**Tracked firefighting and scouting robot, 80 L/s**

**Who and why**
- Works fire brigades at refineries and chemical plants need to scout and fight fires where people can't go.
- They run their robots themselves and repair them in their own workshops.

**Water**
- Throw 80 L/s as a straight jet or as fog, with 10 bar at the inlets. Pumps can surge to 13 bar.
- Aim from level to at least 80° up, and 40° to either side.
- Mate with two fire hoses by 80 mm quick couplings to GB 12514.3. Drag both, 60 m long and full: 3,400 N.
- Never tip over from recoil, even in a surge or after a power loss.
- Carry a 5 kg foam tube on the nozzle.
- Keep its own deck and tracks wet near flames.

**Driving and seeing**
- 1 m/s on the flat, 30° slopes, and a 4,000 N pull on a tow hook.
- Cross 90 mm high debris.
- Cameras at least 1.6 m up when needed, with room for 2 kg more of sensors.
- 48 V battery supply, 6.4 kW in all, for half an hour at full power.

**Size and surroundings**
- Ready to travel: at most 1,900 mm long, 950 wide and 1,550 high with antennas. At most 700 kg.
- Explosive gas of group IIB, to IEC 60079. IP65.

**Upkeep**
- Electronics must be exchangeable without a crane.

**Business**
- 200 a year, at a making cost of at most €60,000.
- We cut, fold, weld, machine and paint in house. Suppliers offer mouldings, forgings, extrusions, springs, gears, circuit boards, rubber parts, and castings in sand, dies or wax.

---

## What the jet does to a light vehicle

At 10 bar I allow 4 bar of losses on the way. The jet then leaves at about 34.4 m/s, and its recoil is 80 kg/s × 34.4 m/s = 2,750 N. At 13 bar it is 3,600 N.

The cannon's tilt axis lies 664 mm up. A level jet at 10 bar therefore turns the robot backward with 2,750 × 0.664 = 1,830 N·m. I estimate 600 kg, with the centre of mass 305 mm ahead of the rear road wheels. That holds 600 × 9.81 × 0.305 = 1,800 N·m, so a level jet would rear it up. This settles more of the layout than anything else.

## Three choices that fix the layout

| Question | Option | Result at the brief's limits |
|---|---|---|
| Recoil | Ballast | 3,600 N level with a margin of 1.5 needs about 1,200 kg; the limit is 700 |
| | Longer track | The rear wheels move back 300 mm; with hull and inlets moved back as far, the robot grows past 1,900 |
| | **Throttle in the water pipe** | Fits, but costs flow at low aim |
| Explosive gas | Pressurised hull | Needs a gas supply and a purge before each start; a leak stops it in the fire |
| | **Flameproof hull** | Heavy plate, nothing to refill |
| Access to electronics | From above | About 70 kg of pipe and cannon must come off first |
| | **Plates under the belly** | Deck, mast and cannon stay on |

The throttle lets the jet use two thirds of what the weight holds, 1,200 N·m. At 27° up, even 3,600 N gives only 3,600 × (0.664 cos 27° − 0.573 sin 27°) = 1,190 N·m, so from there up the valve opens fully. At −5° it limits the flow to 62 L/s at 13 bar, or about 54 at 10. It is always set for 13 bar, so a surge needs no reaction. Without power its spring shuts it in 2 s. The gap round the disc still passes 24 L/s at 13 bar, which keeps the sprinkler wet.

## A hull that holds an explosion

I size the hull for an ignition of 8 bar. On the battery hatch, 420 × 314 mm, that is 0.8 × 420 × 314 = 105 kN, or 6.6 kN for each of 16 M10 screws tightened to 36 kN. Lids and belly plates are 12 mm thick. They lie metal on metal on faces skimmed after welding, with a flame path of at least 25 mm. Behind the battery hatch it is 32 − 5 = 27 mm, but the seal's groove splits it into 4.5 and 22.5. The certifier must say whether both parts count; if not, that land has to be widened, and so have those of the belly plates, which have 24.5 outside their grooves. A spine halves the span of the rear lid. Two ties hang the floor on that spine, so the loads on lid and floor cancel.

## Tracks and suspension

Fixed wheels would pass every step to hull and cameras, so each side has four swing arms with coil-over dampers. The two rear stations take hose drag and recoil. Their springs are 126 N/mm, against 42 at the front.

Each sprocket has a 3 kW motor and a 35:1 reducer, and sits on a 1:10 cone. The cone holds 1,150 N·m without play; the brake gives 23 × 35 = 805.

## Aiming and lifting

Pan and tilt use the same swivel: two 16019 bearings, and a 58-tooth bronze wheel on a single-start worm. The worm's lead angle of 4.9° locks it at rest, as it lies below the 5.7° that a friction of 0.1 gives, so neither axis has a brake. If tests show that it creeps under the jet's shaking, the motors need brakes. The jet's line crosses both axes, so recoil doesn't load the motors.

| Axis | Needed | Available |
|---|---|---|
| Track, two hoses | 3,400 × 0.124 / 2 = 211 N·m a side; about 250 with rolling drag | 301 rated |
| Track, 30° slope | 600 × 9.81 × 0.5 × 0.124 / 2 = 182 N·m, plus rolling drag | 301 rated |
| Track, 4 kN pull | 248 N·m a side with the hook in the middle; about 285 with rolling drag | 301 rated |
| Pan, on a 30° side slope | Foam tube 5 × 9.81 × 0.55 × 0.5 = 13 N·m; about 50 with the cannon | 116 N·m, as for tilt |
| Tilt | Foam tube 5 × 9.81 × 0.4 = 20 N·m; about 60 with the nozzle | 5 × 58 × 0.4 = 116 N·m |
| Mast | With the extra sensors 8 kg × 9.81 = 78 N, plus friction | 440 N |

In the nozzle, a sleeve slides 25 mm. Forward it makes a straight jet; drawn back it lets the water out over a ring of teeth as fog. A small 600 N actuator moves it; the force that it needs is to be tested. The mast is a lead screw inside an extruded column and lifts the cameras by 500 mm.

## Materials and processes at 200 a year

| Pieces | Material | Process | What it asks of the shape |
|---|---|---|---|
| Hull, lids | S355 | Laser, fold, weld, mill | Flame paths skimmed last |
| Deck, cable case | DC01, 2 mm | Laser, fold | Constant bend radius |
| Arms, idler sliders | Ductile iron | Sand casting | 2° draft; machined only at bosses, holes and guides |
| Manifold, cannon elbows | A356 | Sand casting round cores | Round bores, machined ends |
| Wheels, rollers, couplings, nozzle | 6061-T6 | Turning | Round sections |
| Shafts, hubs, axles | C45, 42CrMo4 | Turning | Keyseats, cones, threads |
| Pipe and riser | Stainless 304 | Sawing, turning, TIG | Standard tube |
| Belly plates | 5052 | Laser, milled groove | Flat, to cool the electronics |
| Mast column and tubes | 6063-T6 | Extrusion, sawn | Constant section |
| Mast guide and piston | Acetal | Milling | 0.4 mm of play a side at the piston |

The cost aim rules out dies for castings at these numbers. It is also why pan and tilt share one swivel, and why all eight stations share one road wheel.

## Bought parts and wiring

Motors, reducers, bearings, tracks, dampers, throttle, actuators, cameras and a 48 V, 80 Ah battery are bought. Electric units outside the hull are flameproof, encapsulated or intrinsically safe.

Leads from deck, mast and pipe plug on at nine sockets in the rear lid, and the cannon's at one bushing. Loops let the deck halves up by 200 mm and the belly plates down by 120 mm. The head's cable hangs in a loop inside the case beside the mast.

## Building and repairing it

1. Weld the hull, mill its flame paths, paint it.
2. Fit brackets, pivots, idlers, arms and drives.
3. Slide each track on with its sprocket and rollers hung in it, then add the outer wheels.
4. Fit battery and lids, then pipe, deck, inlets, cannon and mast.
5. On trestles, plug in the two belly plates and screw them up.

With six screws out of each sprocket, a dead robot can be towed against its closed brakes.

## Check against the brief

- **80 L/s at every aim:** missed below 27° up; at 10 bar about 56 L/s level and 54 at −5°. The flow above that is to be tested. A foot lowered at the tail, 300 mm behind the rear road wheels, must carry the level jet: it holds 600 × 9.81 × 0.605 = 3,560 N·m against 3,600 × 0.664 = 2,390. Until it bears, the throttle stays limited; it adds weight, cost and a stop before throwing low, and its and the tracks' grip against 3,600 N of recoil is to be tested. How it is lowered and locked has to be worked out; the model that follows doesn't have it yet.
- **Aim:** met, −5° to 90° and ±45°, against 0 to 80° and ±40°.
- **Jet and fog; wet deck and tracks:** provided for by the sleeve and by a twelve-jet sprinkler; to be tested.
- **Hose couplings:** two 80 mm male halves after GB 12514.3; the fit is to be tested.
- **Tipping:** held by calculation at 600 kg; to be tested. The throttle's control software is still to be written.
- **Hose drag, slope, tow pull:** enough lasting torque for each by itself, 9.55 × 35 × 0.9 = 301 N·m a side. A 32:1 reducer would give only 275, and hold the tow pull for a short time only. 301 is barely above the 285 needed, so the rolling drag has to be measured before the reducers are ordered. Grip is to be tested. To stand on a 30° climb, the robot needs its centre of mass less than 0.305 / tan 30° = 0.53 m up; that height has to be worked out, also with the mast raised.
- **Speed:** met, 3,000 / 35 × 0.78 m = 67 m/min, or 1.1 m/s against 1.
- **Debris:** met on level ground without hoses, 112 mm less a few of spring sag. Missed with two full hoses, which load the rear wheels so much that the tail sinks: by 30 mm or more if they pull at the couplings, by less if they pull at the tow hook as below. Stiffer rear springs must cure that, at some cost in ride. The sag with the pull at the hook, and from it their rate, has to be worked out; the model has no such springs yet.
- **Cameras:** met, 1,771 mm against 1,600. **Extra sensors:** met, within the mast's force and on four M5 threads in the head's top. **Foam tube:** within the drives' torque, but missed until it has a fixing. How it grips the nozzle and still lets the sleeve slide its 25 mm has to be worked out; the model has nothing for it yet.
- **6.4 kW:** two 3 kW motors and about 0.35 kW for the rest, before motor losses. These will exceed the 0.05 kW left, so the drivers' current limits must hold the total to 6.4; they are still to be set, and the draw measured.
- **Half an hour:** 3.84 kWh / 6.4 kW = 36 min to empty; to be tested. Half an hour takes 83% of a new pack's charge, so a pack that age or cold leaves with less must be replaced or enlarged.
- **Size:** met, about 1,725 × 860 × 1,383 mm with the cannon ahead and the mast down, against 1,900 × 950 × 1,550.
- **Mass:** the pieces add up to 598 kg, and the specification says 600. That is below 700; to be weighed.
- **IIB and IP65:** to be tested. The hull has had no overpressure test. IEC 60079-1 asks for 1.5 times the explosion pressure, 12 bar if that is 8, and a flame running from bay to bay can raise it. Plates, welds and screws have to be worked out for this before release.
- **Electronics without a crane:** met for the two belly plates with a jack and trestles, from below; the heavier weighs about 6 kg with its units.
- **Cost:** not costed; suppliers' prices and our own hours have to be added up against the €60,000 before release. The shared swivel, shared wheels and sand castings serve it.

Weak spots, which stay open:
- Two full hoses pulling at the couplings, 420 mm up, take 3,400 × 0.42 = 1,430 N·m, which leaves the jet nothing. With 180 N·m from the shut throttle that makes 1,610. A 600 kg robot holds it, but one of 520 kg would hold only 1,560, so the weighing matters. On climbs steeper than about 10°, they lift the front of even a 600 kg robot without any jet. So a strap with two nooses, which the model leaves out, comes with the robot. Two hoses are never hauled without it, nor is one up a slope; a single hose takes both nooses. Each noose grips a hose a metre behind its coupling, the strap's middle lies in the tow hook, 240 mm up, and the hose ahead of the nooses stays slack. With the shut throttle's 180 that makes 3,400 × 0.24 + 180 = 996 N·m, and even 520 kg would hold half as much again. Whether a noose holds 1,700 N on a wet hose is to be tested. The pull leaves the jet only 1,200 − 816 = 384 N·m, so the robot must still stop hauling before it throws. The hook sits in the middle, with the key switch below it to the right: 122 mm to the left it would put (350 + 122) / 700 = 67% of the pull on the left track, 284 N·m before rolling drag. On climbs the drive control caps the tracks' torque by the inclinometer, so that the hoses and the shut throttle's 180 N·m together take at most two thirds of what the weight holds on that slope. This may mean one hose at a time, and on the steepest slopes less than a full one, and its software is still to be written, like the throttle's.
- The track drives come out only through the rear lid, under deck, mast and cannon. The buyer must be asked whether that will do, and whether the drives' encoders count as electronics; if they do, it has to be tried whether they come out with their brakes through the rear belly hatch.
- The worm wheels' hollowed flanks are unproven. The first ones need checking with marking blue.

design.py (build123d, millimetres) builds the pieces and their assembly, and ends with product, the parts list, where each made piece names the folder of its shop programs. Its other words: bodies: what moves as one, the first standing still; joins: how the copies of a body hold; joints: a tree, each at 0 in the pose drawn; stops: copies that meet at the end of a range; loops: pins that close a linkage; couples: gears, screws, belts and cables; springs: their two ends; cables: drawn only; order: each copy with the way it comes from, and how far; show: about six seconds of the product at work; carries: the load of its use; yearly: how many are made in a year; spec: the ratings, loads, sizes and flows of such a product; drives: what moves each axis; tools: tool points with their payload; tolerances: datums, sizes and fits that matter, by piece. Part 1 of 6:

FILE: design.py
"""Tracked flameproof firefighting and scouting robot with an 80 L/s cannon. x to its right, y forward, z up."""
import math
from collections import namedtuple

from build123d import *


def sin(degrees):
    return math.sin(math.radians(degrees))


def cos(degrees):
    return math.cos(math.radians(degrees))


def ring_of(d, angles, centre=(0, 0)):
    return [(centre[0] + d / 2 * cos(a), centre[1] + d / 2 * sin(a)) for a in angles]


def both(points):
    """Each point and its mirror image across the middle."""
    return [(s * p[0], *p[1:]) for p in points for s in (-1, 1)]


def shifted(points, by):
    return [(p[0] + by[0], p[1] + by[1], *p[2:]) for p in points]


def symmetric(half):
    """A closed outline from its right half."""
    return [*half, *((-p[0], *p[1:]) for p in reversed(half))]


def oblong(x0, x1, y0, y1, corner=0):
    return [(x0, y0, corner), (x1, y0, corner), (x1, y1, corner), (x0, y1, corner)]


def centred(w, h, corner=0):
    return oblong(-w / 2, w / 2, -h / 2, h / 2, corner)


def widened(corners, by):
    """An oblong with so much more all round."""
    (x0, y0, corner), _, (x1, y1, _), _ = corners
    return oblong(x0 - by, x1 + by, y0 - by, y1 + by, corner + by)


def relief(d, pitch, shoulder):
    """The undercut in which a thread ends below its shoulder."""
    return [(d, shoulder - 2 * pitch, 0), (d - 1.5 * pitch, shoulder - 2 * pitch), (d - 1.5 * pitch, shoulder)]


# Outlines are lists of (u, v, corner) and turned sections lists of (diameter, z, corner).
# A positive corner is a radius, a negative one a chamfer.
LEAD_IN = 0.5
EDGE_BREAK = 0.3  # on cut edges that a hand meets: small pieces are tumbled, long sheets brushed and the belly plates chamfered
SEAT = 0.015  # a ball bearing seat's undersize, M7
Cord = namedtuple("Cord", "d width depth")  # a sealing cord and its groove: 22% squeeze, 81% fill
LID_CORD, BOX_CORD = Cord(4, 5, 3.1), Cord(2, 2.5, 1.55)
SHEET, SHEET_R = 2, 3
SEAM = 0.05
SIX, FOUR = range(30, 360, 60), range(45, 360, 90)

# ---- Hull
HULL_HALF, SIDE_T, TUB_T, TUB_R = 255, 12, 8, 12
BAY_HALF = HULL_HALF - SIDE_T
HULL_REAR, HULL_FRONT, HULL_FLOOR, HULL_TOP = 30, 1230, 135, 330
TAIL_BEVEL, BOW_BACK, BOW_UP = 35, 60, 80
BAY_FLOOR = HULL_FLOOR + TUB_T
# Lids and belly plates lie metal on metal on faces that are skimmed after welding: a flame path of 25 or more, and of 9 or more to any screw hole, as IEC 60079-1 asks for group IIB.
# An ignition of 8 bar inside leaves the hull elastic, and opens no joint by 0.2. Their screws are of class 10.9: M10 tightened to 36 kN and loaded to 44, M8 to 18 and 23
FRAME_T, LID_T = 23.5, 12
FRAME_Z = HULL_TOP - FRAME_T
LID_TOP = HULL_TOP + LID_T
FRAME_REAR, HATCH_HALF, HATCH_R, SPINE_HALF, LID_SCREW_X = 71, 210, 12, 20, 230
MOTOR_HATCH, MOTOR_HATCH_AT = oblong((SPINE_HALF - HATCH_HALF) / 2, (HATCH_HALF - SPINE_HALF) / 2, 113, 610, HATCH_R), both([((HATCH_HALF + SPINE_HALF) / 2, 0)])  # one on each side of the frame's spine
DRIVER_HATCH, BATTERY_HATCH = (oblong(-HATCH_HALF, HATCH_HALF, *span, HATCH_R) for span in ((650, 804), (873, 1187)))
HATCHES = [*(shifted(MOTOR_HATCH, at) for at in MOTOR_HATCH_AT), DRIVER_HATCH, BATTERY_HATCH]
REAR_LID, FRONT_LID = (72, 839), (841, HULL_FRONT)
REAR_ROWS, FRONT_ROWS = (93, 630, 824), (853, 1207)
REAR_LID_SCREWS = (both([(LID_SCREW_X, y) for y in (*REAR_ROWS, *range(180, 541, 90), 727)] + [(x, REAR_ROWS[0]) for x in (60, 125)] + [(152, y) for y in REAR_ROWS[1:]])
                   + [(0, y) for y in (160, *range(240, 591, 70))])
FRONT_LID_SCREWS = both([(LID_SCREW_X, y) for y in (*FRONT_ROWS, 958, 1095)] + [(x, y) for x in (38, 114) for y in FRONT_ROWS])
BULKHEADS, BULKHEAD_T, CABLE_SILL = (628, 836), 6, 240
CABLE_WAYS = [oblong(*span, CABLE_SILL, HULL_TOP, 12) for span in ((-215, -74), (-44, 44), (74, 215))]  # the posts between them hold the frame's cross bars down
# Two ties bridge the tray's hatch and hang the floor on the spine, so that the loads on floor and lid cancel; three skids stiffen the battery bay's floor
TIES, TIE_T = (203, 406), 12
HULL_TIE = symmetric([(79.9, 126), (79.9, BAY_FLOOR), (114, BAY_FLOOR), (114, 150), (95, 172, 6), (49, 172, 12), (12, 212, 20), (12, FRAME_Z)])
SKIDS, SKID_T, SKID_H, SKID_TO = (-110, 0, 110), 15, 23, 1158
BOSS_D, BOSS_H = 22, 24
FLOOR_BOSS = [(0, 0), (BOSS_D, 0), (BOSS_D, BOSS_H), (0, BOSS_H)]
# The electrics stand on two belly plates, which cool them and come out downward while deck, mast and cannon stay on
TRAY_T, TRAY_LAP, DOUBLER_T, CORD_OUT, WELD_LAND = 12, 34, 11, 7, 5
BELLY_DROP, DECK_LIFT = 120, 200  # how far the leads' service loops let the belly plates down and the deck halves up
TRAY_TOP = HULL_FLOOR - DOUBLER_T
TRAY_Z = TRAY_TOP - TRAY_T
TRAY_HATCH, POWER_HATCH = oblong(-80, 80, 145, 585, HATCH_R), oblong(-198, 198, 662, 806, HATCH_R)
TRAY_SCREWS = both([(99, y) for y in range(170, 561, 65)] + [(35, 126), (35, 604)])
POWER_SCREWS = both([(x, y) for x in (33, 99, 165) for y in (643, 825)] + [(217, 700), (217, 768)])
SKID_FROM = POWER_HATCH[2][1] + TRAY_LAP
BATTERY, BATTERY_Y, BATTERY_SCREWS, EAR_T, PAD_T = (356, 280, 165), 1018, both([(191, 913), (191, 1123)]), 4, 3
TERMINAL_BAY = (304, 64, 108)  # width, depth and floor of the recess in which the battery's plugs are reached through the front hatch
ANTENNA_AT, BUSHING_AT, GROMMET_D = (171, 157), (-187, 697), 50
BOOT_BORE, CLIP_D, CLIP_W, CLIP_Z = 40, 43, 12, 600
BUSHING_H, CANNON_PLUG_H = 152, 18  # the bushing's neck brings the cannon's socket up through the deck
LID_SOCKETS = {"left tail": (-181, 340), "right tail": (181, 340), "head": (-190, 445), "reeds": (-190, 520), "lift": (-135, 500), "stop": (-100, 545), "gauge": (-120, 590),
               "throttle": (110, 300), "nose": (150, 700)}  # every lead of deck, mast and pipe is plugged on at the rear lid
LID_SOCKET_H, LID_PLUG_H = 22, 28
BREATHER_AT = (135, 240)  # lets a venting cell's gas out through a flame arrester
HOOK_AT, HOOK_TURN, SOCKET_AT = (0, 240), -40, (140, 220)  # the hook pulls on both tracks alike
SOCKET_CUP = (32, 12)  # the leads leave their potting this deep inside the shank, and turn up before the reducer
SWITCH_AT = (36, 196)  # below the hook to the right, where the right drive still comes out past it
STOP_AT = (-75, 490)  # on the deck, ahead of the mast, where a standing hand strikes it from either side

# ---- Tracks and running gear
TRACK_X, TRACK_W, TRACK_PITCH, BELT_T, LUG_H = 350, 160, 60, 16, 18
TREAD_FOOT = [(14, -15), (34, -15), (38, -22), (54, -22), (58, -15), (79, -15), (79, 15), (58, 15), (54, 20), (38, 20), (34, 15), (14, 15)]
TREAD_CROWN = [(18, -6), (38, -6), (41, -14), (51, -14), (54, -6), (70, -6), (70, 6), (54, 6), (51, 11), (41, 11), (38, 6), (18, 6)]
GUIDE_H, GUIDE_FOOT, GUIDE_TIP = 22, oblong(13, 31, -13, 13), oblong(15, 24, -6, 6)
TOOTH_HOLE = (24, 32)
SPROCKET_AT, TEETH, SPROCKET_T = (120, 216), 13, 20  # the teeth pass the rear arm by 4 at full bump
SPROCKET_R = TEETH * TRACK_PITCH / (2 * math.pi) - BELT_T / 2
TOOTH_H, TOOTH_ROOT, TOOTH_TIP = 16, 27, 14
WHEEL_D, IDLER_D, ROLLER_D = 125, 135, 90
WHEEL_Z = LUG_H + BELT_T + WHEEL_D / 2
ARM_DROOP, LONG_ARM, SHORT_ARM = 45, 200, 135
TRAILING_PIVOTS, LEADING_PIVOT = (448, 698, 948), 1044
LONG_LUG, SHORT_LUG, LUG_R = (148, 38), (25, 75), 13
WEB_T, BOSS_HALF, PIVOT_BOSS_D, HUB_BOSS_D, DRAFT, CAST_R = 20, 33, 92, 74, 2, 3
CAST_WALL = 18
IDLER_AT, ROLLERS, ROLLER_Z = (1223, 303), (442, 724), 396
OUT = TRACK_X - HULL_HALF
PIVOT_D, BUSH_D, BUSH_L, BUSH_FLANGE = 60, 65, 30, 2.5
PIVOT_HALF = BOSS_HALF + BUSH_FLANGE
PIVOT_END, STUB_PILOT, STUB_COLLAR, STUB_BORE, STUB_FLOOR = OUT + PIVOT_HALF + 0.2, 28, OUT - PIVOT_HALF, 36, 12
# Grease goes from the cap's nipple through the hollow stub to the room between the bushes, and out past an O-ring round each bush's flange
JOURNAL_D, JOURNAL_ROOT, BUSH_FLANGE_D, THRUST_D, THRUST_T, PIVOT_CAP_T, NIPPLE_SEAT = PIVOT_D - 0.12, 0.6, 72, 82, 1, 7, 4
WHEEL_BEARING, ROLLER_BEARING = (25, 52, 15), (25, 47, 12)  # 6205 and 6005
WHEEL_WEB, WHEEL_FACE, RIM_T = 58, 80, 9
HUB_CAP_PCD, PIVOT_CAP_PCD, ROLLER_CAP_PCD = 60, 46, 57
AXLE_COLLAR = BOSS_HALF - WHEEL_BEARING[2]
AXLE = [(0, -68), (25, -68, -1.2), (25, -AXLE_COLLAR), (31, -AXLE_COLLAR), (31, AXLE_COLLAR), (25, AXLE_COLLAR), (25, 68, -1.2), (0, 68)]
HUB_CAP = [(42, 0), (78, 0), (78, 20, -2), (0, 20), (0, 13), (42, 13)]
PIVOT_STUB = [(0, -23), (25, -23, -1.2), (25, -9), (STUB_PILOT - 0.1, -9, -0.5), (STUB_PILOT - 0.1, -6, 0), (24.8, -6), (24.8, -3.2), (STUB_PILOT - 0.1, -3.2, 0), (STUB_PILOT - 0.1, 0),
              (72, 0), (72, 10, 0), (54, 10, 3), (54, STUB_COLLAR - 7, 3), (THRUST_D, STUB_COLLAR - 7, 0), (THRUST_D, STUB_COLLAR), (JOURNAL_D, STUB_COLLAR, JOURNAL_ROOT), (JOURNAL_D, PIVOT_END, -1), (STUB_BORE, PIVOT_END), (STUB_BORE, STUB_FLOOR, 1), (0, STUB_FLOOR)]
PIVOT_CAP = [(0, -4), (STUB_BORE - 0.2, -4), (STUB_BORE - 0.2, 0), (88, 0), (88, PIVOT_CAP_T, -1.5), (12, PIVOT_CAP_T, 0), (12, NIPPLE_SEAT), (0, NIPPLE_SEAT)]
UPRIGHT_T, ROLLER_HALF, ROLLER_FACE = 15, 77, 67
ROLLER_SEAT, ROLLER_CLIP = ROLLER_FACE - ROLLER_BEARING[2], ROLLER_FACE + 0.2
UPRIGHT = symmetric([(33, -116, 4), (33, -45, 10), (22, 22, 15)])
UPRIGHT_SCREWS = both([(17, -98)])
ROLLER_END = [(42, 35), (ROLLER_D, 35, -1), (ROLLER_D, ROLLER_HALF, -1.5), (76, ROLLER_HALF), (76, ROLLER_FACE), (47 - SEAT, ROLLER_FACE), (47 - SEAT, ROLLER_SEAT), (33, ROLLER_SEAT)]
ROLLER = ROLLER_END + [(p[0], -p[1], *p[2:]) for p in reversed(ROLLER_END)]
ROLLER_AXLE = [(0, -OUT + 0.5), (16, -OUT + 0.5, -1.2), *relief(16, 1.5, UPRIGHT_T - OUT), (31, UPRIGHT_T - OUT), (31, -ROLLER_FACE), (25, -ROLLER_FACE),
               (25, ROLLER_CLIP, 0), (23.9, ROLLER_CLIP), (23.9, ROLLER_CLIP + 1.3), (25, ROLLER_CLIP + 1.3, 0), (25, 72), (0, 72)]
ROLLER_CAP = [(40, 0), (68, 0), (68, 11, -1.5), (0, 11), (0, 7), (40, 7)]
DAMPER_L, DAMPER_STROKE, EYE_Z = 180, 26, 328
SPRING_FROM, SPRING_L = 30, 129
Coil = namedtuple("Coil", "d wire coils free")
# 42 N/mm on the two front stations; 126 N/mm on the two rear ones, which take hose drag and recoil: 2600 N at the wheel
FRONT_COIL, REAR_COIL, REAR_STATIONS = Coil(43, 6.5, 9, 150), Coil(46, 8.5, 8, 137), 2
SPRING_WIRE = "oil-tempered chrome-silicon wire EN 10270-2 TDSiCr, 1670 MPa"  # both springs are shot peened
BUMP_STOP = (11.6, 24, 21)  # on the damper's rod, inside the spring; it takes the last 8 of the stroke
BRACKET_W, BRACKET_Z, BRACKET_L, BRACKET_GAP, BRACKET_ROOF = 50, (-33, 24), 136, 50, 14
BRACKET_TOE, BRACKET_FOOT_T, BRACKET_SCREWS = -53, 18, both([(13, -42)])
BRACKET_ROOT, BRACKET_BELLY = 26, -12  # the bracket is cut away underneath from its root to the damper
FORK_GAP, DAMPER_PIN = WEB_T + 2, 14  # each end of a damper swings on a sleeve that its screw clamps
EYE_SLEEVE, FORK_SLEEVE = ([(10.2, 0, 0), (DAMPER_PIN - 0.1, 0, -0.3), (DAMPER_PIN - 0.1, length, -0.3), (10.2, length, 0)] for length in (BRACKET_GAP, FORK_GAP))
# The idler's slider runs in a channel of the tension block, 10 back and 22 forward: 13 of slack in the belt and 30 of take-up
SLIDER_BACK, SLIDER_FORWARD, SLIDER_TAIL, SLIDER_W, SLIDER_SLOT, SLIDER_SCREW = 10, 22, -110, 44, 18, -66
SLIDER_SLOT_ENDS = (SLIDER_SCREW - SLIDER_FORWARD, SLIDER_SCREW + SLIDER_BACK)
SLIDER_FLANK_END, FLANK_CUTTER = -39, 16
TENSION_H, TENSION_HEEL, TENSION_WALL, TENSION_NOSE, TENSION_TOE, SOLE_T = 60, -133, SLIDER_TAIL - SLIDER_BACK - 1, -50, -2, 14
CHANNEL_Z, LIP_H, LIP_FROM, HEEL_Z, WALL_HALF, WALL_TOP = OUT - WEB_T / 2, 16, -103, 70, 18, OUT + 12
TENSION_BLOCK = [(TENSION_HEEL, 0), (TENSION_TOE, 0), (TENSION_TOE, SOLE_T), (-81, SOLE_T, 9), (-81, 63, 9), (TENSION_NOSE, 63), (TENSION_NOSE, CHANNEL_Z + LIP_H),
                 (LIP_FROM, CHANNEL_Z + LIP_H), (LIP_FROM, HEEL_Z), (TENSION_HEEL, HEEL_Z)]
HEEL_SCREW, HEEL_SEAT, TOE_SCREW, TENSION_DOWELS, DOWEL = (-109, 0), 49, (-35, 0), [(-91, 0), (-14, 0)], (10, 20)  # the dowels take the idler's shear

# ---- Track drives; z runs outward from the hull's side
TAPER = (40, 80, 19.75)  # 30208
CONE_IN, CUP_IN, CUP_OUT, CONE_OUT = 8 - TAPER[2], 8, 28, 28 + TAPER[2]
CARTRIDGE_PILOT, CARTRIDGE_PCD, CARTRIDGE_FLANGE, CARTRIDGE_D, FACING = 94, 114, 15, 154, 0.5
# Flame paths: each fitted screw lies in its reamed holes over 25, with 0.18 of play at most; the hull's side is faced, and from it the flange runs 14 beyond them; the shaft passes a land 18 long with 0.18 of play
FITTED_SCREW, DRIVE_SCREWS = (12, 25, 10, 16), ring_of(CARTRIDGE_PCD, range(0, 360, 60))  # ISO 7379: shoulder, its length, thread, its length
FITTED_HOLE = 12.1  # H7; its play takes up the scatter of the reducer's threads. Tightened to 25 kN each, the screws hold 1280 N m by friction
CUP_SEAT = TAPER[1] - 0.06
CARTRIDGE = [(CUP_SEAT, FACING - SIDE_T), (93.95, FACING - SIDE_T, -1), (93.95, -7.4, 0), (90.8, -7.4), (90.8, -4.6), (93.95, -4.6, 0), (93.95, -FACING), (CARTRIDGE_D, -FACING), (CARTRIDGE_D, CARTRIDGE_FLANGE),
             (94, CARTRIDGE_FLANGE), (94, 62), (CUP_SEAT, 62, -1), (CUP_SEAT, CUP_OUT), (70, CUP_OUT), (70, CUP_OUT - 1), (40.2, CUP_OUT - 1, 0), (40.2, CUP_IN + 1, 0), (70, CUP_IN + 1), (70, CUP_IN), (CUP_SEAT, CUP_IN)]
# An M16 end screw at 70 kN draws the hub on to a 1:10 cone, which holds 1150 N m without play against the brake's 800; the key only backs it up
HUB_FROM, HUB_TO, HUB_PCD, HUB_PILOT, HUB_D, SEAL_LAND, HUB_CONE, HUB_DRAW, END_PLATE_T = 66, 122, 96, 72, 120, 50, 0.1, 2, 10
CONE_FROM, SHAFT_END = HUB_FROM - HUB_DRAW, HUB_TO - HUB_DRAW
CONE_D = {z: SEAL_LAND - HUB_CONE * (z - CONE_FROM) for z in (HUB_FROM, SHAFT_END, HUB_TO)}
DRIVE_SHAFT = [(0, -148), (34.99, -148, -1), (34.99, -24), (40.02, -24, -1.2), (40.02, CONE_OUT), (SEAL_LAND, CONE_OUT), (SEAL_LAND, CONE_FROM), (CONE_D[SHAFT_END], SHAFT_END, -1), (0, SHAFT_END)]
SPROCKET_HUB = [(CONE_D[HUB_FROM], HUB_FROM, -0.5), (HUB_PILOT, HUB_FROM), (HUB_PILOT, 72), (HUB_D, 72), (HUB_D, OUT - SPROCKET_T / 2), (HUB_PILOT - 0.05, OUT - SPROCKET_T / 2), (HUB_PILOT - 0.05, HUB_TO), (CONE_D[HUB_TO], HUB_TO)]
END_PLATE = [(17.5, 0), (68, 0), (68, END_PLATE_T, -2), (17.5, END_PLATE_T)]
Key = namedtuple("Key", "w h length floor middle")  # DIN 6885; floor: the seat's distance from the axis
HUB_KEY, REDUCER_KEY, WHEEL_KEY = Key(14, 9, 45, 18, 93), Key(10, 8, 100, 12.5, -94), Key(8, 7, 18, 43.5, 43)
REDUCER_KEY_TURNS = (0, 180)  # two keys, counted as one and a half: 42 MPa at the rated torque, 85 at the peak
REDUCER, REDUCER_IN, MOTOR_AT, MOTOR_L, BRAKE_L, DRIVE_RATIO = 130, 105, 145, 200, 48, 35

# ---- Deck; the outlines are those of the sheet's inner face
DECK_Z, DECK_HALF, SKIRT_X, SHOULDER_Z, SKIRT_Z = 484, 222, 249, 457, LID_TOP + 1
DECK_TOP = DECK_Z + SHEET
DECK_REAR, DECK_FRONT, NOSE_Y, NOSE_Z, NOSE_HALF, CHIN_HALF, CHIN_Z = 197, 970, 1244, 417, 180, 191, 287
TAIL_Y, STEP_Z, STEP_X, HUMP_TOP, HUMP_FOOT = 84, 429, 238, 68, 96
DECK_POSTS = [(195, 230), *both([(195, 590), (195, 775), (195, 930)])]
POST_H = DECK_Z - LID_TOP
DECK_POST = [(0, 0), (18, 0), (18, POST_H), (0, POST_H)]
NOSE_SCREWS, PORT_Z = both([(172, 307)]), 386
NOSE_GAP = NOSE_Y - HULL_FRONT
NOSE_SPACER = [(0, 0), (14, 0), (14, NOSE_GAP), (0, NOSE_GAP)]
PORTS = {"Headlamp": (30, 1.5, both([(105, 0)])), "Obstacle sensor": (24, 1.5, [(36, 0)]), "Infrared thermometer": (18, 1, [(-36, 0)])}
PORT_BEZEL, PORT_BEZEL_T, PORT_BEVEL, PORT_SCREWS = symmetric([(124, -66, 8), (150, -40, 8), (146, 29, 5)]), 10, 4, both([(70, -25)])
BONNET, RAIL, TRIM_T = symmetric([(146, 6, 4), (136, 130, 12), (108, 172, 12)]), [(0, -13, 2), (320, -13, 2), (285, 13, 2), (12, 13, 2)], 4
LAMP_AT, KEYHOLE_AT, KEYHOLE, VENT_AT, VENT = (207, 369), (128, 381), (13, 8), (227, 354), (14, 4)
TAIL_LUG, TAIL_LUG_T = (16, 16), 6
TAIL_SCREWS = both([(147, LID_TOP + TAIL_LUG[1] / 2)])
EARTH_SCREW = (213, 470)
RATING_PLATE, RATING_Y, NOTICE_PLATE, NOTICE_AT, LID_PLATE, LID_PLATE_AT, PLATE_T = (120, 55), 165, (46, 35), (214, 220), (18, 62), (-238, 1142), 1
INLET_PLATE, INLET_PLATE_SCREWS = symmetric([(92, SKIRT_Z, 2), (92, STEP_Z, 10), (HUMP_TOP, DECK_TOP, 4)]), both([(56, 469), (76, 378)])

# ---- Water way
PAN_Y, PIPE_Z, PIPE_D, PIPE_WALL, PIPE_FROM = 730, 420, 114.3, 3, 128  # DN100
RISER_D, RISER_WALL, RISER_TOP, FOOT_T = 159, 6, 482, 12
PIPE_TO, RISER_H, RISER_BORE = PAN_Y - 48, RISER_TOP - LID_TOP - FOOT_T, RISER_D - 2 * RISER_WALL
# A butterfly valve in the pipe limits the recoil. Its actuator's spring shuts it without power; the gap round its disc then passes 24 L/s at 13 bar, which keeps the sprinkler wet
THROTTLE_Y, THROTTLE_D, THROTTLE_HALF, THROTTLE_SEAT, THROTTLE_BORE, DISC_D, THROTTLE_STEM, STEM_SQUARE = 420, 124, 40, 28, 104, 99, 18, 12
THROTTLE_PAD, THROTTLE_SCREWS, TURNER, TURNER_H = 90, both([(30, -30), (30, 30)]), oblong(-45, 185, -50, 50, 10), 92
TAIL_PIPE_L, MAIN_FROM = THROTTLE_Y - THROTTLE_SEAT - PIPE_FROM, THROTTLE_Y + THROTTLE_SEAT
FOOT_SCREWS, SADDLE_Y, SADDLE_T, SADDLE_R, SADDLE_SCREWS = both([(70, y) for y in REAR_ROWS[1:]]), 176, 4, 5, both([(71, 210)])
# The drain valve opens by itself when the pressure is off, and empties pipe and cannon by a hose through the right skirt
DRAIN_Z, DRAIN_SPOUT, DRAIN_HOSE_D, GAUGE_Z, GAUGE_L = 374, (32, 30.5), 12, 425, 56
DRAIN_Y = PAN_Y + RISER_D / 2 + DRAIN_SPOUT[1]
PIPE_SOCKET = [(108, 0, -1.5), (122, 0), (122, 46), (PIPE_D + 0.3, 46), (PIPE_D + 0.3, 34), (96, 34), (96, 26.3), (104, 26.3), (104, 24), (108.5, 24), (108.5, 20), (108, 20)]
SOCKET_Y, SOCKET_DEPTH = PIPE_FROM - 34, 24
FORK_Y, SPLAY, BRANCH_L, BRANCH_D, BRANCH_BORE, STEM_D, STEM_BORE = 25, 30, 141, 94, 72, 113, 94
STEM_L = SOCKET_Y + SOCKET_DEPTH - FORK_Y
STEM_THREAD, BRANCH_THREAD, NIPPLE_L, BRANCH_NIPPLE_L = 108, 88, 27, 24
BALL_AT, BALL_D, BALL_BORE, BALL_FACE, NECK_D = 215, 102, 66, 37, 75
CHECK_T, CHECK_RINGS = 11, (76, 67)  # the check valve is clamped between branch and ball, with an O-ring in each face
NECK_END = BRANCH_L + CHECK_T - BALL_AT
BALL_NECK = [(0, NECK_END), (NECK_D, NECK_END, -1.2), (NECK_D, 0, 0), (0, 0)]
BALL_SWING = 22
INLET_POSE = {-1: (11, BALL_SWING, -65), 1: (-26, 11, 85)}  # the way each coupling leans, how far, and where its lock screw stands
INLET_COLLAR = [(95, -105), (108, -105, -2), (108, -76), (114, -73), (114, -58), (92, -48), (NECK_D, -48, -1.2), (NECK_D, NECK_END), (86, NECK_END), (86, -73), (88.5, -73), (88.5, -77), (BRANCH_THREAD, -77), (BRANCH_THREAD, -92, -1.5), (95, -92)]
BALL_NUT = [(96.1, -18, 0), (110, -18), (121, -14.5), (121, 16), (114, 16, -1), (114, 1), (114.5, 1), (114.5, -2), (102.4, -2), (102.4, -8.4), (96.1, -17.2)]
BALL_SOCKET = [(106.8, -2), (114, -2, -1), (114, 19), (120, 19), (120, 32, 20), (100, 52, 6), (100, 100), (85, 100, -1.2), (85, 82), (85.5, 82), (85.5, 78.8), (82, 78.8), (82, 76.7), (72, 76.7),
               (72, 39.7), (102.4, 13.3), (102.4, 2), (106.8, 2)]
COUPLING_RING = [(85.3, 100), (111, 100, -2), (111, 116, -2), (85.3, 116)]
# Male half of an 80 mm quick hose coupling after GB 12514.3: its release ring slides over the groove and lifts the hose's claws
CLAW_GROOVE, DRAG_GROOVE = (190, 202), (174, 176.8)  # an O-ring under the release ring keeps it from dropping on the claws
COUPLING = [(72, 79), (85, 79, -1.2), (85, DRAG_GROOVE[0], 0), (81.8, DRAG_GROOVE[0]), (81.8, DRAG_GROOVE[1]), (85, DRAG_GROOVE[1], 0),
            (85, CLAW_GROOVE[0]), (84, CLAW_GROOVE[0]), (84, CLAW_GROOVE[1]), (89, CLAW_GROOVE[1]), (89, 222, -1.5), (72, 222, -1)]
COUPLING_COLLAR = [(85, 116, -1.2), (106, 116), (106, 128, -2), (98, 128), (98, 140, -1), (91, 140), (91, 150), (85.5, 150), (85.5, 128), (85, 128)]
RELEASE_RING = [(85.3, 150), (104, 150), (104, 155), (90, 155), (90, CLAW_GROOVE[0], -1), (85.3, CLAW_GROOVE[0], -0.3)]
# The lock screw presses a plastic pad on the ball: it holds the empty coupling, and slips without scoring when a hose pulls
LOCK_Z, PAD_FROM, LOCK_PAD = -8.5, 50.7, (6.6, 3)
# Holes for pin spanners DIN 1810 B: the diameter that they lie on, z, size, depth and angles. The coupling's lie under its release ring
PIN_HOLES = {"Inlet collar": (114, -65.5, 8, 6, (0, 180)), "Ball nut": (121, LOCK_Z, 8, 5, (0, 180)), "Ball socket": (100, 66, 8, 6, (0, 180)),
             "Hose coupling": (85, 157, 6, 3.5, (0, 180)), "Coupling collar": (106, 121.5, 6, 5, (0, 180))}
BALL_SLOT = (12, 7)  # two slots across the ball's mouth take the cross key that screws it home

# ---- Cannon swivel, the same for pan and tilt
MODULE, WHEEL_TEETH, WORM_D, BACKLASH, WORM_HALF = 2.5, 58, 29.5, 0.18, 22
HELIX = math.degrees(math.asin(MODULE / WORM_D))
WHEEL_PITCH_D = MODULE * WHEEL_TEETH / cos(HELIX)
WORM_Y, WORM_Z, WORM_LEAD = -(WHEEL_PITCH_D + WORM_D) / 2, 43, math.pi * MODULE / cos(HELIX)
WORM_ROOT, WORM_TIP = WORM_D - 2.5 * MODULE, WORM_D + 2 * MODULE
SWIVEL_BEARING, WORM_BEARING, MAST_BEARING = (95, 145, 16), (20, 42, 12), (12, 32, 10)  # 16019: 41.5 kN static, against 14.5 of recoil and 8.2 of water thrust
SWIVEL_BALLS = (130, 10)  # the diameter over its row of balls, and a ball's
SWIVEL_D, SWIVEL_H, HOUSING_FROM, HOUSING_TO, BOX_HALF, BOX_W = 176, 84, 11, 72, 70, 58
BEARING_Z, RACE_SEAT, WHEEL_HALF, FACE_HALF, GEAR_ROOM = (17, 53), SWIVEL_BEARING[1] - 2 * SEAT, 10, 9, 152
WORM_SEAL, PILOT_RING_D, WEEP_Z = (12, 22, 4), 47, 37
WORM_SEAT, WORM_END, CRANK_FLAT = BOX_HALF - 3 - WORM_BEARING[2], BOX_HALF - 3.5, (5, -78)
SPIGOT_D, SPIGOT_PCD, CAP_PCD, ELBOW_PCD = 150, 132, 162, 136
CAP_ANGLES, ELBOW_ANGLES = (0, 45, 90, 135, 180, 225, 315), (56, 106, 155, 205, 254, 304)
SPIGOT = [(104, 0), (SPIGOT_D, 0), (SPIGOT_D, 10), (108, 10), (108, 12.3, 0), (105, 12.3), (105, 15), (108, 15, 0), (108, 17, 0), (95, 17), (95, 69, 0), (91.5, 69), (91.5, 72.15), (95, 72.15, 0), (95, 74.5), (93.8, 74.5),
          (93.8, 76.2, 0), (89.2, 76.2), (89.2, 80), (93.8, 80, 0), (93.8, 81.6), (80, 81.6), (80, 2.3), (104, 2.3)]
HOUSING_BORE = [(0, HOUSING_FROM), (108.2, HOUSING_FROM), (108.2, 16), (134, 16), (134, 17), (RACE_SEAT, 17), (RACE_SEAT, 32.5), (146, 33), (GEAR_ROOM, 33), (GEAR_ROOM, HOUSING_TO - 0.5), (GEAR_ROOM + 1, HOUSING_TO), (0, HOUSING_TO)]
CAP_SEAT = SWIVEL_BEARING[1]  # H7: the cap covers the circlip, so it slides over the upper bearing last, and off it again, with no force on the balls
SWIVEL_CAP = [(CAP_SEAT, 57, -1), (GEAR_ROOM - 0.05, 57), (GEAR_ROOM - 0.05, HOUSING_TO), (SWIVEL_D, HOUSING_TO, -1), (SWIVEL_D, SWIVEL_H, 0), (104, SWIVEL_H), (104, 81.7), (94, 81.7), (94, 75, -1), (119, 75), (119, 69), (CAP_SEAT, 69)]
WORM_BLANK = [(0, -90), (11.96, -90), (11.96, 3 - BOX_HALF), (20.01, 3 - BOX_HALF), (20.01, -WORM_SEAT), (23, -WORM_SEAT), (23, -WORM_HALF - 3), (WORM_TIP, -WORM_HALF + 3), (WORM_TIP, WORM_HALF - 3),
              (23, WORM_HALF + 3), (23, WORM_SEAT), (20.01, WORM_SEAT), (20.01, WORM_END), (0, WORM_END)]
THROAT_D, THROAT_RISE, HOLLOW_HALF = WHEEL_PITCH_D + 1.8 * MODULE, 0.25, 3.75
WHEEL_RIM_D = THROAT_D + 2 * THROAT_RISE
WORM_WHEEL_BLANK = [(95.1, -WHEEL_HALF), (108, -WHEEL_HALF, 0), (108, -FACE_HALF), (WHEEL_RIM_D, -FACE_HALF, 0), (WHEEL_RIM_D, FACE_HALF, 0), (108, FACE_HALF), (108, WHEEL_HALF, 0), (95.1, WHEEL_HALF)]
KNOB_D, KNOB_H, KNOB_WAIST = 48, 17, 42  # it passes the cable boot by a finger's 25 all through the pan
KNOB = [(12, 0), (KNOB_D, 0, -1), (KNOB_D, KNOB_H, -4), (0, KNOB_H), (0, 14), (12, 14)]
FLUTE_D, KNOB_FLUTES, SPRINKLER_FLUTES = 16, ring_of(KNOB_WAIST + 16, range(0, 360, 45)), ring_of(82, [22.5 + a for a in range(0, 360, 45)])
TANG_W, TANG_DEPTH = 6, 10
GEARMOTOR_D, GEARMOTOR_FLANGE, GEARMOTOR_SCREWS = 56, 8, both([(23, -23), (23, 23)])
SWIVEL_MOTOR_L, MAST_MOTOR_L, MOTOR_OUTLET, MOTOR_RIBS = 170, 130, (70, -82), range(-162, -105, 6)
PAN_Z, TILT_Z, TILT_AHEAD, TILT_X, HOUSING_LEAN = 494, 664, 150, 71, 20
WAY_D, WAY_BORE, ELBOW_R, WELD_X, FLANGE_T = 96, 80, 60, 78, 10
RISE = TILT_Z - PAN_Z - SWIVEL_H
RETURN_X = TILT_X + SWIVEL_H + FLANGE_T
RISER_FLANGE = [(80, -4), (RISER_BORE - 0.6, -4), (RISER_BORE - 0.6, 0), (166, 0), (166, PAN_Z - RISER_TOP), (80, PAN_Z - RISER_TOP)]
SPRINKLER_X, SPRINKLER_BOSS, VALVE_H, COIL_OUTLET = 160, 60, 92, Plane((0, -100, 66), (1, 0, 0), (0, -1, 0))
# Twelve jets from the neck strike the cone under the cap, and leave it as an umbrella 40 degrees down that falls on deck and tracks
SPRAY_Z, SPRAY_D, SPRAY_HOLES, SPRINKLER_CAP_Z = 126, 2.5, 12, 120
SPRINKLER = [(18, -14), (26.44, -14, -1.2), *relief(26.44, 1.8, 0), (54, 0, -2), (54, 30), (64, 30, -1), (64, 38, -1), (56, 38), (56, 100), (44, 108), (44, 129),
             (21.75, 129), (21.75, 132), (24, 132, 0), (24, 141, -1), (0, 141), (0, 128), (18, 128)]
SPRINKLER_CAP = [(65, 0), (72, 0, -1), (72, 28, -3), (0, 28), (0, 24.5), (22.5, 24.5), (22.5, 24), (24.5, 24), (24.5, 20.5), (24, 20.5), (24, 9, -1), (44, 9)]

# ---- Nozzle; z along the jet from the tilt axis, x to the left
TILT, TILT_RANGE, PAN_RANGE, SLEEVE_STROKE = 27, (-5, 90), 45, 25
# Recoil tends to rear the robot about its rear road wheels, where its weight holds 1800 N m on the level. The jet may take two thirds of what the weight holds on the slope that the inclinometer reads,
# less the hoses' drag, which the traction currents give. The throttle opens only as far as keeps to this with 13 bar at the couplings, whatever the pump gives just then, so a surge needs no answer:
# on the level fully from 27 degrees up, and to 62 L/s at -5. The barrel goes down only after the throttle has; stop button, key or a lost supply leave 250 N of recoil, 180 N m
OUTLET_L, OUTLET_THREAD = 122, 92
SPIDER_D, SPIDER_T, VANE_W, GASKET_T, GASKET_FITTED = 89.8, 20, 7, 2, 1.6  # the spider passes the thread's crests and lies between two gaskets
SPIDER_Z = OUTLET_L + GASKET_FITTED
SPIDER_SEAT = SPIDER_Z + SPIDER_T + GASKET_FITTED
YOKE_Z, YOKE_T, YOKE_BORE = 230, 25, 104
# The ring gap between the barrel's seat and the baffle is 9 wide, 2440 mm2. Of 10 bar at the couplings 4 are lost on the way: 80 L/s at 34 m/s, 2750 N of recoil.
# At 13 bar, the most that it works at, it gives 91 L/s at 39 m/s and 3600 N.
# Forward, the sleeve's bore turns that sheet into a straight jet; drawn back, it lets it out over the fog teeth as a cone of 115 degrees.
BARREL = [(OUTLET_THREAD, 100, -1.5), (120, 100, -2), (120, 160, -3), (110, 160), (110, YOKE_Z), (YOKE_BORE, YOKE_Z), (YOKE_BORE, 258), (99.85, 258),
          (99.85, 345, 0), (95.2, 345), (95.2, 349), (99.85, 349, 0), (99.85, 365, 0), (95.2, 365), (95.2, 369), (99.85, 369, 0), (99.85, 407, -0.8), (97, 407), (80, 402),
          (80, SPIDER_SEAT), (SPIDER_D + 0.2, SPIDER_SEAT), (SPIDER_D + 0.2, OUTLET_L), (92.5, OUTLET_L), (92.5, 118), (OUTLET_THREAD, 118)]
SLEEVE = [(100, 283, -1), (122, 283, -2), (122, 335), (128, 338), (135, 388), (144, 392), (146, 412), (168, 418), (168, 450, -4), (152, 450), (148.4, 438), (118, 438), (100, 433)]
BAFFLE = [(12.2, 404), (30, 404), (82, 413), (82, 422), (30, 434), (12.2, 434)]
STEM = [(0, 108), (12, 108, -1), (12, SPIDER_Z + SPIDER_T), (18, SPIDER_Z + SPIDER_T), (18, BAFFLE[0][1]), (12, BAFFLE[0][1]), (12, 446, -1), (0, 446)]
FOG_TEETH, FOG_RING_Z, FOG_RING_T, FOG_PCD = 36, 438, 5, 137
ACTUATOR_X, ACTUATOR_SCREWS, LUG_Z = 88, [(88, -15), (88, 15)], 308
ACTUATOR_CAN = (23, 42)
ACTUATOR_OUTLET = Plane((*ACTUATOR_CAN, 88), (0, 0, 1), (cos(65), -sin(65), 0)).offset(72)
# Four screws clamp the lug's foot on a flat of the sleeve, and hold 1500 N by friction against the actuator's 600; its 18 N m add 270 N to each. The flat's shoulders back them up
LUG_FLOOR, LUG_FOOT_L, LUG_FOOT_T, LUG_W, LUG_T, LUG_TOP = 59, 40, 6, 30, 12, 98
LUG_PLAY = 0.15  # to each shoulder
LUG_SCREWS = shifted(both([(10.5, -15), (10.5, 15)]), (0, LUG_Z))
SLEEVE_LUG = [(x, LUG_Z + z, *corner) for z, x, *corner in symmetric([(LUG_FOOT_L / 2 - LUG_PLAY, LUG_FLOOR, -LEAD_IN), (LUG_FOOT_L / 2 - LUG_PLAY, LUG_FLOOR + LUG_FOOT_T), (LUG_T / 2, LUG_FLOOR + LUG_FOOT_T, 4.5), (LUG_T / 2, LUG_TOP, 2)])]
BARREL_FLUTES, BARREL_NUT = ring_of(130, range(0, 360, 30)), (100, 160)  # they also take a hook spanner
CAMERA_BOX, CAMERA_Y, CAMERA_FROM, CAMERA_WALL, CAMERA_COVER_T, CHEEK_T = (96, 86, 104), -114, 190, 8, 4, 3
CAMERA_HALF, CAMERA_SCREWS, CAMERA_LEAD, CAMERA_RISER = 22, both([(14, 0)]), (0, 30), (40, 20)
YOKE_SCREWS, BOX_SCREWS = [(-61, 242.5), (-49, 242.5)], [(-96, 225), (-132, 225)]
CAMERA_ROOM, CAMERA_COVER_SCREWS = centred(CAMERA_BOX[0] - 14, CAMERA_BOX[1] - 12, 16), both([(42, -37), (42, 37)])
BEZEL_SEAT = 60
BEZEL = [(46, -7), (BEZEL_SEAT - 0.1, -7), (BEZEL_SEAT - 0.1, 0), (84, 0), (84, 14, -2.5), (57, 14, -1), (57, 5), (46, 5)]

# ---- Mast; its lift is a lead screw inside the column
MAST_AT, MAST_STROKE = (-135, 312), 500
MAST_POSTS = [(x, y) for x in (-165, -75) for y in (252, 386)]
COLUMN_Z, COLUMN_TOP, GUIDE_T = 532, 1158, 12
COLUMN, COLUMN_BORE = (80, 96, 16), (70, 86, 22)
COLUMN_SCREWS = both([(28, -36), (28, 36)])
TUBE_W, TUBE_WALL, TUBE_R, PISTON_H, PLUG_L = 50, 3, 5, 60, 26
MAGNET = (6, 3)  # works the reed switches through the column
# The drive pulls as well as it lifts: circlips keep the screw in its bearing and the bearing in the foot, and the piston's set screw enters a hole in the nut
MAST_BEARING_SUNK, CLIP_PLAY = 5, 0.2
MAST_SEAT = MAST_BEARING_SUNK + MAST_BEARING[2]
SCREW_GROOVE, FOOT_GROOVE = (11.5, 1.1), (33.7, 1.3)  # DIN 471 12 and DIN 472 32
NUT_D, NUT_LOCK, NUT_LOCK_Z = 29.9, (5.5, 3), 16
SLIDE_GAP = 0.4  # a side: the extrusions' tolerance and the growth of warm acetal
PISTON_HALF, PLUG_W = COLUMN_BORE[0] / 2 - SLIDE_GAP, TUBE_W - 2 * TUBE_WALL - 0.3
CROWN_Z, CROWN_TOP, HEAD_Z, HEAD_BASE_T = 1144, 1192, 1214, 6
CASE_X, CASE_Y, CASE_BULGE, CASE_JOG, CASE_Z = (-243, -189), (203, 355), 388, (935, 1010), (DECK_TOP + SHEET, 1168)
CASE_SCREWS, CASE_LUG_T, PLINTH = shifted(both([(12, 505)]), (sum(CASE_X) / 2, 0)), 6, (-252, -182, 197, 400)
HEAD, HEAD_X, HEAD_WALL, HEAD_ROOM, LENS_Z = (130, 256, 104), -11, 8, 84, 51
HEAD_FACET, HEAD_RIBS, RIB_W, RIB_L, RIB_DEPTH = (44, 112, 24), range(16, 77, 6), 3, 220, 1
HEAD_SCREWS, HEAD_CAMERA_Y, HEAD_LEAD = both([(58, -121), (58, 121)]), 84, (-51, 0)
SENSOR_SCREWS = both([(25, -40), (25, 40)])  # free M5 threads in the head's top, for 2 kg of extra sensors
HEAD_POCKET = centred(HEAD[0] - 2 * HEAD_WALL, HEAD[1] - 2 * HEAD_WALL, 14)
MAST_SOCKETS, REEDS = {"head": (-205, 232), "reeds": (-205, 268)}, [(MAST_AT[1] - 12, COLUMN_Z + 30 + z) for z in (0, MAST_STROKE)]
CASE_COVER, CASE_WINDOW = oblong(207, 353, 491, 1141, 2), oblong(226, 334, 505, 1120, 8)
CASE_COVER_SCREWS = [(y, z) for y in (216, 344) for z in (530, 720, 910, 1100)]
# The head's cable runs down a tube that rises with it, and hangs from its end in a loop inside the case
CABLE_TUBE, CABLE_BOSS, TUBE_BUSH = (14, 2, 574), (26, 16), (15, 18, 17)

# ---- Sealing cords and their middle lines. The cameras' six screws lie inside theirs, and each has a bonded seal under its head; all others lie outside
BONDED_SEAL = (4, 7.2, 1)
CORDS = {**{name: (LID_CORD, widened(hatch, CORD_OUT)) for name, hatch in zip(("Motor bay seal", "Driver bay seal", "Battery bay seal", "Tray seal", "Plate seal"), (MOTOR_HATCH, DRIVER_HATCH, BATTERY_HATCH, TRAY_HATCH, POWER_HATCH))},
         "Head seal": (BOX_CORD, widened(HEAD_POCKET, 3)), "Box seal": (BOX_CORD, widened(CAMERA_ROOM, 3))}

# ---- Electrics
BOARD, BOARD_T, BOARD_Y, BOARD_SCREWS, STANDOFF_H = (150, 150), 1.6, 500, both([(70, -70), (70, 0), (70, 70)]), 8
# The board's keyed sockets: x, y. The intrinsically safe ones have the right edge to themselves
SOCKETS = {"supply": (-40, -67), "stop": (-16, -67), "contactor": (0, -67), "radio": (16, -67), "left lamp": (34, -67), "right lamp": (50, -67),
           "right brake": (-67, -50), "mast": (-67, -24), "throttle": (-67, 13), "left headlamp": (-67, 28), "right headlamp": (-67, 40), "left brake": (-67, 52),
           "pan": (-49, 67), "tilt": (-23, 67), "sleeve": (-2, 67), "valve": (14, 67), "left driver": (32, 67), "right driver": (52, 67),
           "mast up": (67, -43), "mast down": (67, -30), "gas": (67, -15), "pressure": (67, 12), "obstacle": (67, 29), "thermometer": (67, 46)}
Unit = namedtuple("Unit", "size ear places sockets")
SOCKET_H = 8
UNITS = {"Traction driver": Unit((124, 100, 56), (0, 60), both([(130, 730)]),
                                 {"Hall": (-39, -36), "U": (-25, -36), "V": (-12, -36), "W": (1, -36), "encoder": (16, -36), "CAN": (30, -36), "plus": (50, -10), "minus": (-49, 36)}),
         "Contactor": Unit((50, 50, 62), (34, 0), [(0, 694)], {"in": (0, 6), "left": (-15, 14), "right": (15, 14), "coil": (15, -16)}),
         "Main fuse": Unit((64, 44, 32), (41, 0), [(0, 780)], {"in": (24, 15), "minus": (-25, 15), "out": (10, 15), "24 V": (-4, -12), "12 V": (-17, -12)}),
         "Converter 24 V": Unit((112, 66, 34), (66, 0), [(0, 367)], {"in": (-20, 0), "out": (-40, 18)}),
         "Converter 12 V": Unit((112, 40, 26), (66, 0), [(0, 306)], {"in": (-36, 8), "video": (20, -8), "control": (36, -8)}),
         "Video radio": Unit((112, 60, 24), (66, 0), [(0, 250)], {"supply": (20, 0), "antenna": (-44, -22), "front": (-44, 22), "rear": (-31, 22), "microphone": (-18, 22), "nozzle": (-5, 22)}),
         "Control radio": Unit((112, 48, 22), (66, 0), [(0, 174)], {"supply": (30, 10), "antenna": (44, -12), "data": (46, 10)})}

# ---------------------------------------------------------------- holes
Drilling = namedtuple("Drilling", "at way d depth kind pitch head blind runout", defaults=[1.6])
COARSE = {3: 0.5, 4: 0.7, 5: 0.8, 6: 1, 8: 1.25, 10: 1.5, 12: 1.75, 16: 2}


def holes(face, level, points, d, depth, kind="drill", pitch=None, head=None, blind=False):
    """Holes into the face that looks along "+X" ... "-Z" at that level; points give the other two coordinates.
    kind: "drill", "ream", "tap", "fit" or "groove"; head: (diameter, depth) of a counterbore, or "sunk"."""
    k = "XYZ".index(face[1])
    way = Vector(*(-int(face[0] + "1") * (i == k) for i in range(3)))
    return [Drilling(Vector(*p[:k], level, *p[k:]), way, d, depth, kind, pitch or COARSE.get(d), head, blind) for p in points]


def taps(face, level, points, d, depth, pitch=None, blind=True):
    return holes(face, level, points, d, depth, "tap", pitch, blind=blind)


def bottomed(threads):
    """Blind threads with the shortest run-out that a tap needs, which leaves the metal under them that a flameproof wall needs."""
    return [h._replace(runout=1.5) for h in threads]


def spot_faces(face, level, points, d, depth):
    return holes(face, level, points, d, depth, "spot face", head=(d, depth), blind=True)


def radial(on, z, d, depth, angles, flat=False):
    """Holes toward the axis from the diameter that they lie on; flat: blind, with a flat floor."""
    return [Drilling(Vector(on / 2 * cos(a), on / 2 * sin(a), z), Vector(-cos(a), -sin(a)), d, depth, "spot face" if flat else "drill", None, (d, depth) if flat else None, flat) for a in angles]


def lug_at(pivot, heading, lug, droop):
    """Where an arm's damper lug lies, as (y, z)."""
    return pivot[0] + heading * (lug[0] * cos(droop) + lug[1] * sin(droop)), pivot[1] - lug[0] * sin(droop) + lug[1] * cos(droop)


Station = namedtuple("Station", "arm heading pivot wheel lug eye swing")


def station(arm, y, heading, length, lug):
    """A swing arm with its wheel, the two ends of its damper, and the angle at which the damper is shut."""
    pivot = (y, WHEEL_Z + length * sin(ARM_DROOP))
    low = lug_at(pivot, heading, lug, ARM_DROOP)
    eye = (low[0] - heading * math.sqrt(DAMPER_L ** 2 - (EYE_Z - low[1]) ** 2), EYE_Z)
    a, b = math.hypot(*lug), math.dist(pivot, eye)
    opened, shut = (math.degrees(math.acos((a * a + b * b - c * c) / (2 * a * b))) for c in (DAMPER_L, DAMPER_L - DAMPER_STROKE))
    return Station(arm, heading, pivot, lug_at(pivot, heading, (length, 0), ARM_DROOP), low, eye, opened - shut)


STATIONS = [*(station("Long arm", y, -1, LONG_ARM, LONG_LUG) for y in TRAILING_PIVOTS), station("Short arm", LEADING_PIVOT, 1, SHORT_ARM, SHORT_LUG)]
MAST_SHIFT = (-MAST_AT[0], -MAST_AT[1])
FOOT_H = COLUMN_Z - DECK_TOP


def unit_screws(names):
    return [(x + s * UNITS[n].ear[0], y + s * UNITS[n].ear[1]) for n in names for x, y in UNITS[n].places for s in (-1, 1)]


def hub_bores(x):
    return [*holes("+Z", BOSS_HALF, [(x, 0)], 45, 2 * BOSS_HALF), *(h for s in "+-" for h in holes(s + "Z", int(s + "1") * BOSS_HALF, [(x, 0)], WHEEL_BEARING[1] - SEAT, WHEEL_BEARING[2], "fit", blind=True))]


def arm_bores(length, lug):
    return hub_bores(length) + holes("+Z", BOSS_HALF, [(0, 0)], BUSH_D, 2 * BOSS_HALF, "fit") + holes("+Z", WEB_T / 2, [lug], DAMPER_PIN, WEB_T)


POWER_UNITS, TRAY_UNITS = list(UNITS)[:3], list(UNITS)[3:]
RETURN_SCREWS = ring_of(ELBOW_PCD, [a + 180 for a in ELBOW_ANGLES], (TILT_AHEAD, 0))
WORM_BOX_SCREWS = shifted(GEARMOTOR_SCREWS, (WORM_Y, WORM_Z))
HOLES = {
    "Hull tub": [h for at, d in ((HOOK_AT, 20), (SOCKET_AT, 40), (SWITCH_AT, 22)) for h in taps("-Y", HULL_REAR, [at], d, TUB_T, 1.5, False)],  # five full threads, as flameproof entries need
    "Tray doubler": taps("+Z", DOUBLER_T, TRAY_SCREWS, 8, DOUBLER_T, blind=False),
    "Power doubler": taps("+Z", DOUBLER_T, POWER_SCREWS, 8, DOUBLER_T, blind=False),
    "Nose spacer": taps("+Z", NOSE_GAP, [(0, 0)], 6, NOSE_GAP, blind=False),
    "Hull side": holes("+Z", SIDE_T - FACING, [SPROCKET_AT], CARTRIDGE_PILOT, SIDE_T - FACING, "fit") + holes("+Z", SIDE_T, [s.pivot for s in STATIONS], STUB_PILOT, SIDE_T, "fit")
    + holes("+Z", SIDE_T, shifted(DRIVE_SCREWS, SPROCKET_AT), FITTED_HOLE, SIDE_T, "ream")
    + taps("+Z", SIDE_T, shifted([HEEL_SCREW, TOE_SCREW], IDLER_AT), 12, SIDE_T, blind=False) + holes("+Z", SIDE_T, shifted(TENSION_DOWELS, IDLER_AT), DOWEL[0], SIDE_T, "ream")
    + taps("+Z", SIDE_T, [p for s in STATIONS for p in shifted(BRACKET_SCREWS, s.eye)] + [p for y in ROLLERS for p in shifted(UPRIGHT_SCREWS, (y, ROLLER_Z))], 10, SIDE_T, blind=False),
    "Hull frame": bottomed(taps("+Z", FRAME_T, REAR_LID_SCREWS + FRONT_LID_SCREWS + FOOT_SCREWS, 10, 15.3)),
    "Floor boss": taps("+Z", BOSS_H, [(0, 0)], 8, 12),
    "Rear lid": holes("+Z", LID_T, REAR_LID_SCREWS + FOOT_SCREWS, 11, LID_T) + taps("+Z", LID_T, [*LID_SOCKETS.values(), BUSHING_AT, BREATHER_AT], 25, LID_T, 1.5, False),
    "Front lid": holes("+Z", LID_T, FRONT_LID_SCREWS, 11, LID_T),
    "Electronics tray": holes("-Z", 0, TRAY_SCREWS, 9, TRAY_T, head="sunk") + taps("+Z", TRAY_T, unit_screws(TRAY_UNITS), 4, 6.2) + taps("+Z", TRAY_T, shifted(BOARD_SCREWS, (0, BOARD_Y)), 3, 6),
    "Power plate": holes("-Z", 0, POWER_SCREWS, 9, TRAY_T, head="sunk") + taps("+Z", TRAY_T, unit_screws(POWER_UNITS), 4, 6.2),
    "Control board": holes("+Z", BOARD_T, BOARD_SCREWS, 3.2, BOARD_T),
    "Long arm": arm_bores(LONG_ARM, LONG_LUG),
    "Short arm": arm_bores(SHORT_ARM, SHORT_LUG),
    "Idler slider": hub_bores(0),
    "Road wheel": taps("+Z", WHEEL_WEB, ring_of(HUB_CAP_PCD, FOUR), 5, 10),
    "Hub cap": holes("+Z", 20, ring_of(HUB_CAP_PCD, FOUR), 5.5, 20, head=(9.5, 7)),
    "Pivot stub": taps("+Z", PIVOT_END, ring_of(PIVOT_CAP_PCD, FOUR), 5, 11) + radial(PIVOT_D + 1, OUT, 4, 16, [0]),
    "Pivot cap": holes("+Z", PIVOT_CAP_T, ring_of(PIVOT_CAP_PCD, FOUR), 5.5, PIVOT_CAP_T, head="sunk") + taps("+Z", NIPPLE_SEAT, [(0, 0)], 6, 8, blind=False),
    "Thrust plate": holes("+Z", THRUST_T, ring_of(PIVOT_CAP_PCD, FOUR), 5.5, THRUST_T) + holes("+Z", THRUST_T, [(0, 0)], STUB_BORE + 0.2, THRUST_T),
    "Roller": taps("+Z", ROLLER_FACE, ring_of(ROLLER_CAP_PCD, FOUR), 4, 11),
    "Roller cap": holes("+Z", 11, ring_of(ROLLER_CAP_PCD, FOUR), 4.5, 11, head=(7.5, 4)),
    "Roller axle": holes("+X", 12.5, [(0, 0)], 6, 25),
    "Roller upright": holes("+Z", UPRIGHT_T, UPRIGHT_SCREWS, 11, UPRIGHT_T) + taps("+Z", UPRIGHT_T, [(0, 0)], 16, UPRIGHT_T, 1.5, False),
    "Damper bracket": holes("-Z", 0, BRACKET_SCREWS, 10.5, BRACKET_FOOT_T) + holes("+Z", BRACKET_L, [(0, 0)], 10.5, BRACKET_L - OUT - BRACKET_GAP / 2, head=(17, 10)) + taps("+Z", OUT - BRACKET_GAP / 2, [(0, 0)], 10, 20),
    "Tension block": holes("+Z", WALL_TOP, [HEEL_SCREW], 13, WALL_TOP, head=(19, WALL_TOP - HEEL_SEAT)) + holes("+Z", SOLE_T, [TOE_SCREW], 13, SOLE_T, head="sunk")
    + holes("-Z", 0, TENSION_DOWELS, DOWEL[0], SOLE_T + 2, "ream", blind=True) + taps("+Z", CHANNEL_Z, [(SLIDER_SCREW, 0)], 16, 23, blind=False) + taps("-X", TENSION_HEEL, [(0, OUT)], 10, 12, blind=False),
    "Bearing cartridge": holes("+Z", CARTRIDGE_FLANGE, DRIVE_SCREWS, FITTED_HOLE, CARTRIDGE_FLANGE + FACING, "ream"),
    "Drive shaft": taps("+Z", SHAFT_END, [(0, 0)], 16, 36),
    "Sprocket hub": taps("+Z", OUT - SPROCKET_T / 2, ring_of(HUB_PCD, SIX), 10, 13, blind=False),
    "Sprocket": holes("+Z", SPROCKET_T, [(0, 0)], HUB_PILOT, SPROCKET_T, "fit") + holes("+Z", SPROCKET_T, ring_of(HUB_PCD, SIX), 11, SPROCKET_T)
    + holes("+Z", SPROCKET_T, ring_of(162, range(0, 360, 60)), 40, SPROCKET_T),
    "Reducer housing": taps("+Z", FACING - SIDE_T, DRIVE_SCREWS, FITTED_SCREW[2], 20) + taps("+X", MOTOR_AT, ring_of(145, FOUR, (0, -REDUCER_IN)), 8, 18),
    "Traction stator": taps("+Z", MOTOR_L, ring_of(112, (0, 120, 240)), 6, 14) + holes("+Z", 12, ring_of(145, FOUR), 9, 12),
    "Rear deck": holes("+Z", DECK_TOP, [p for p in DECK_POSTS if p[1] < PAN_Y] + MAST_POSTS, 7, SHEET) + holes("+Z", DECK_TOP, [BUSHING_AT], GROMMET_D, SHEET) + holes("+Z", DECK_TOP, [STOP_AT], 22.3, SHEET)
    + holes("+Z", DECK_TOP, MAST_SOCKETS.values(), 16.5, SHEET),
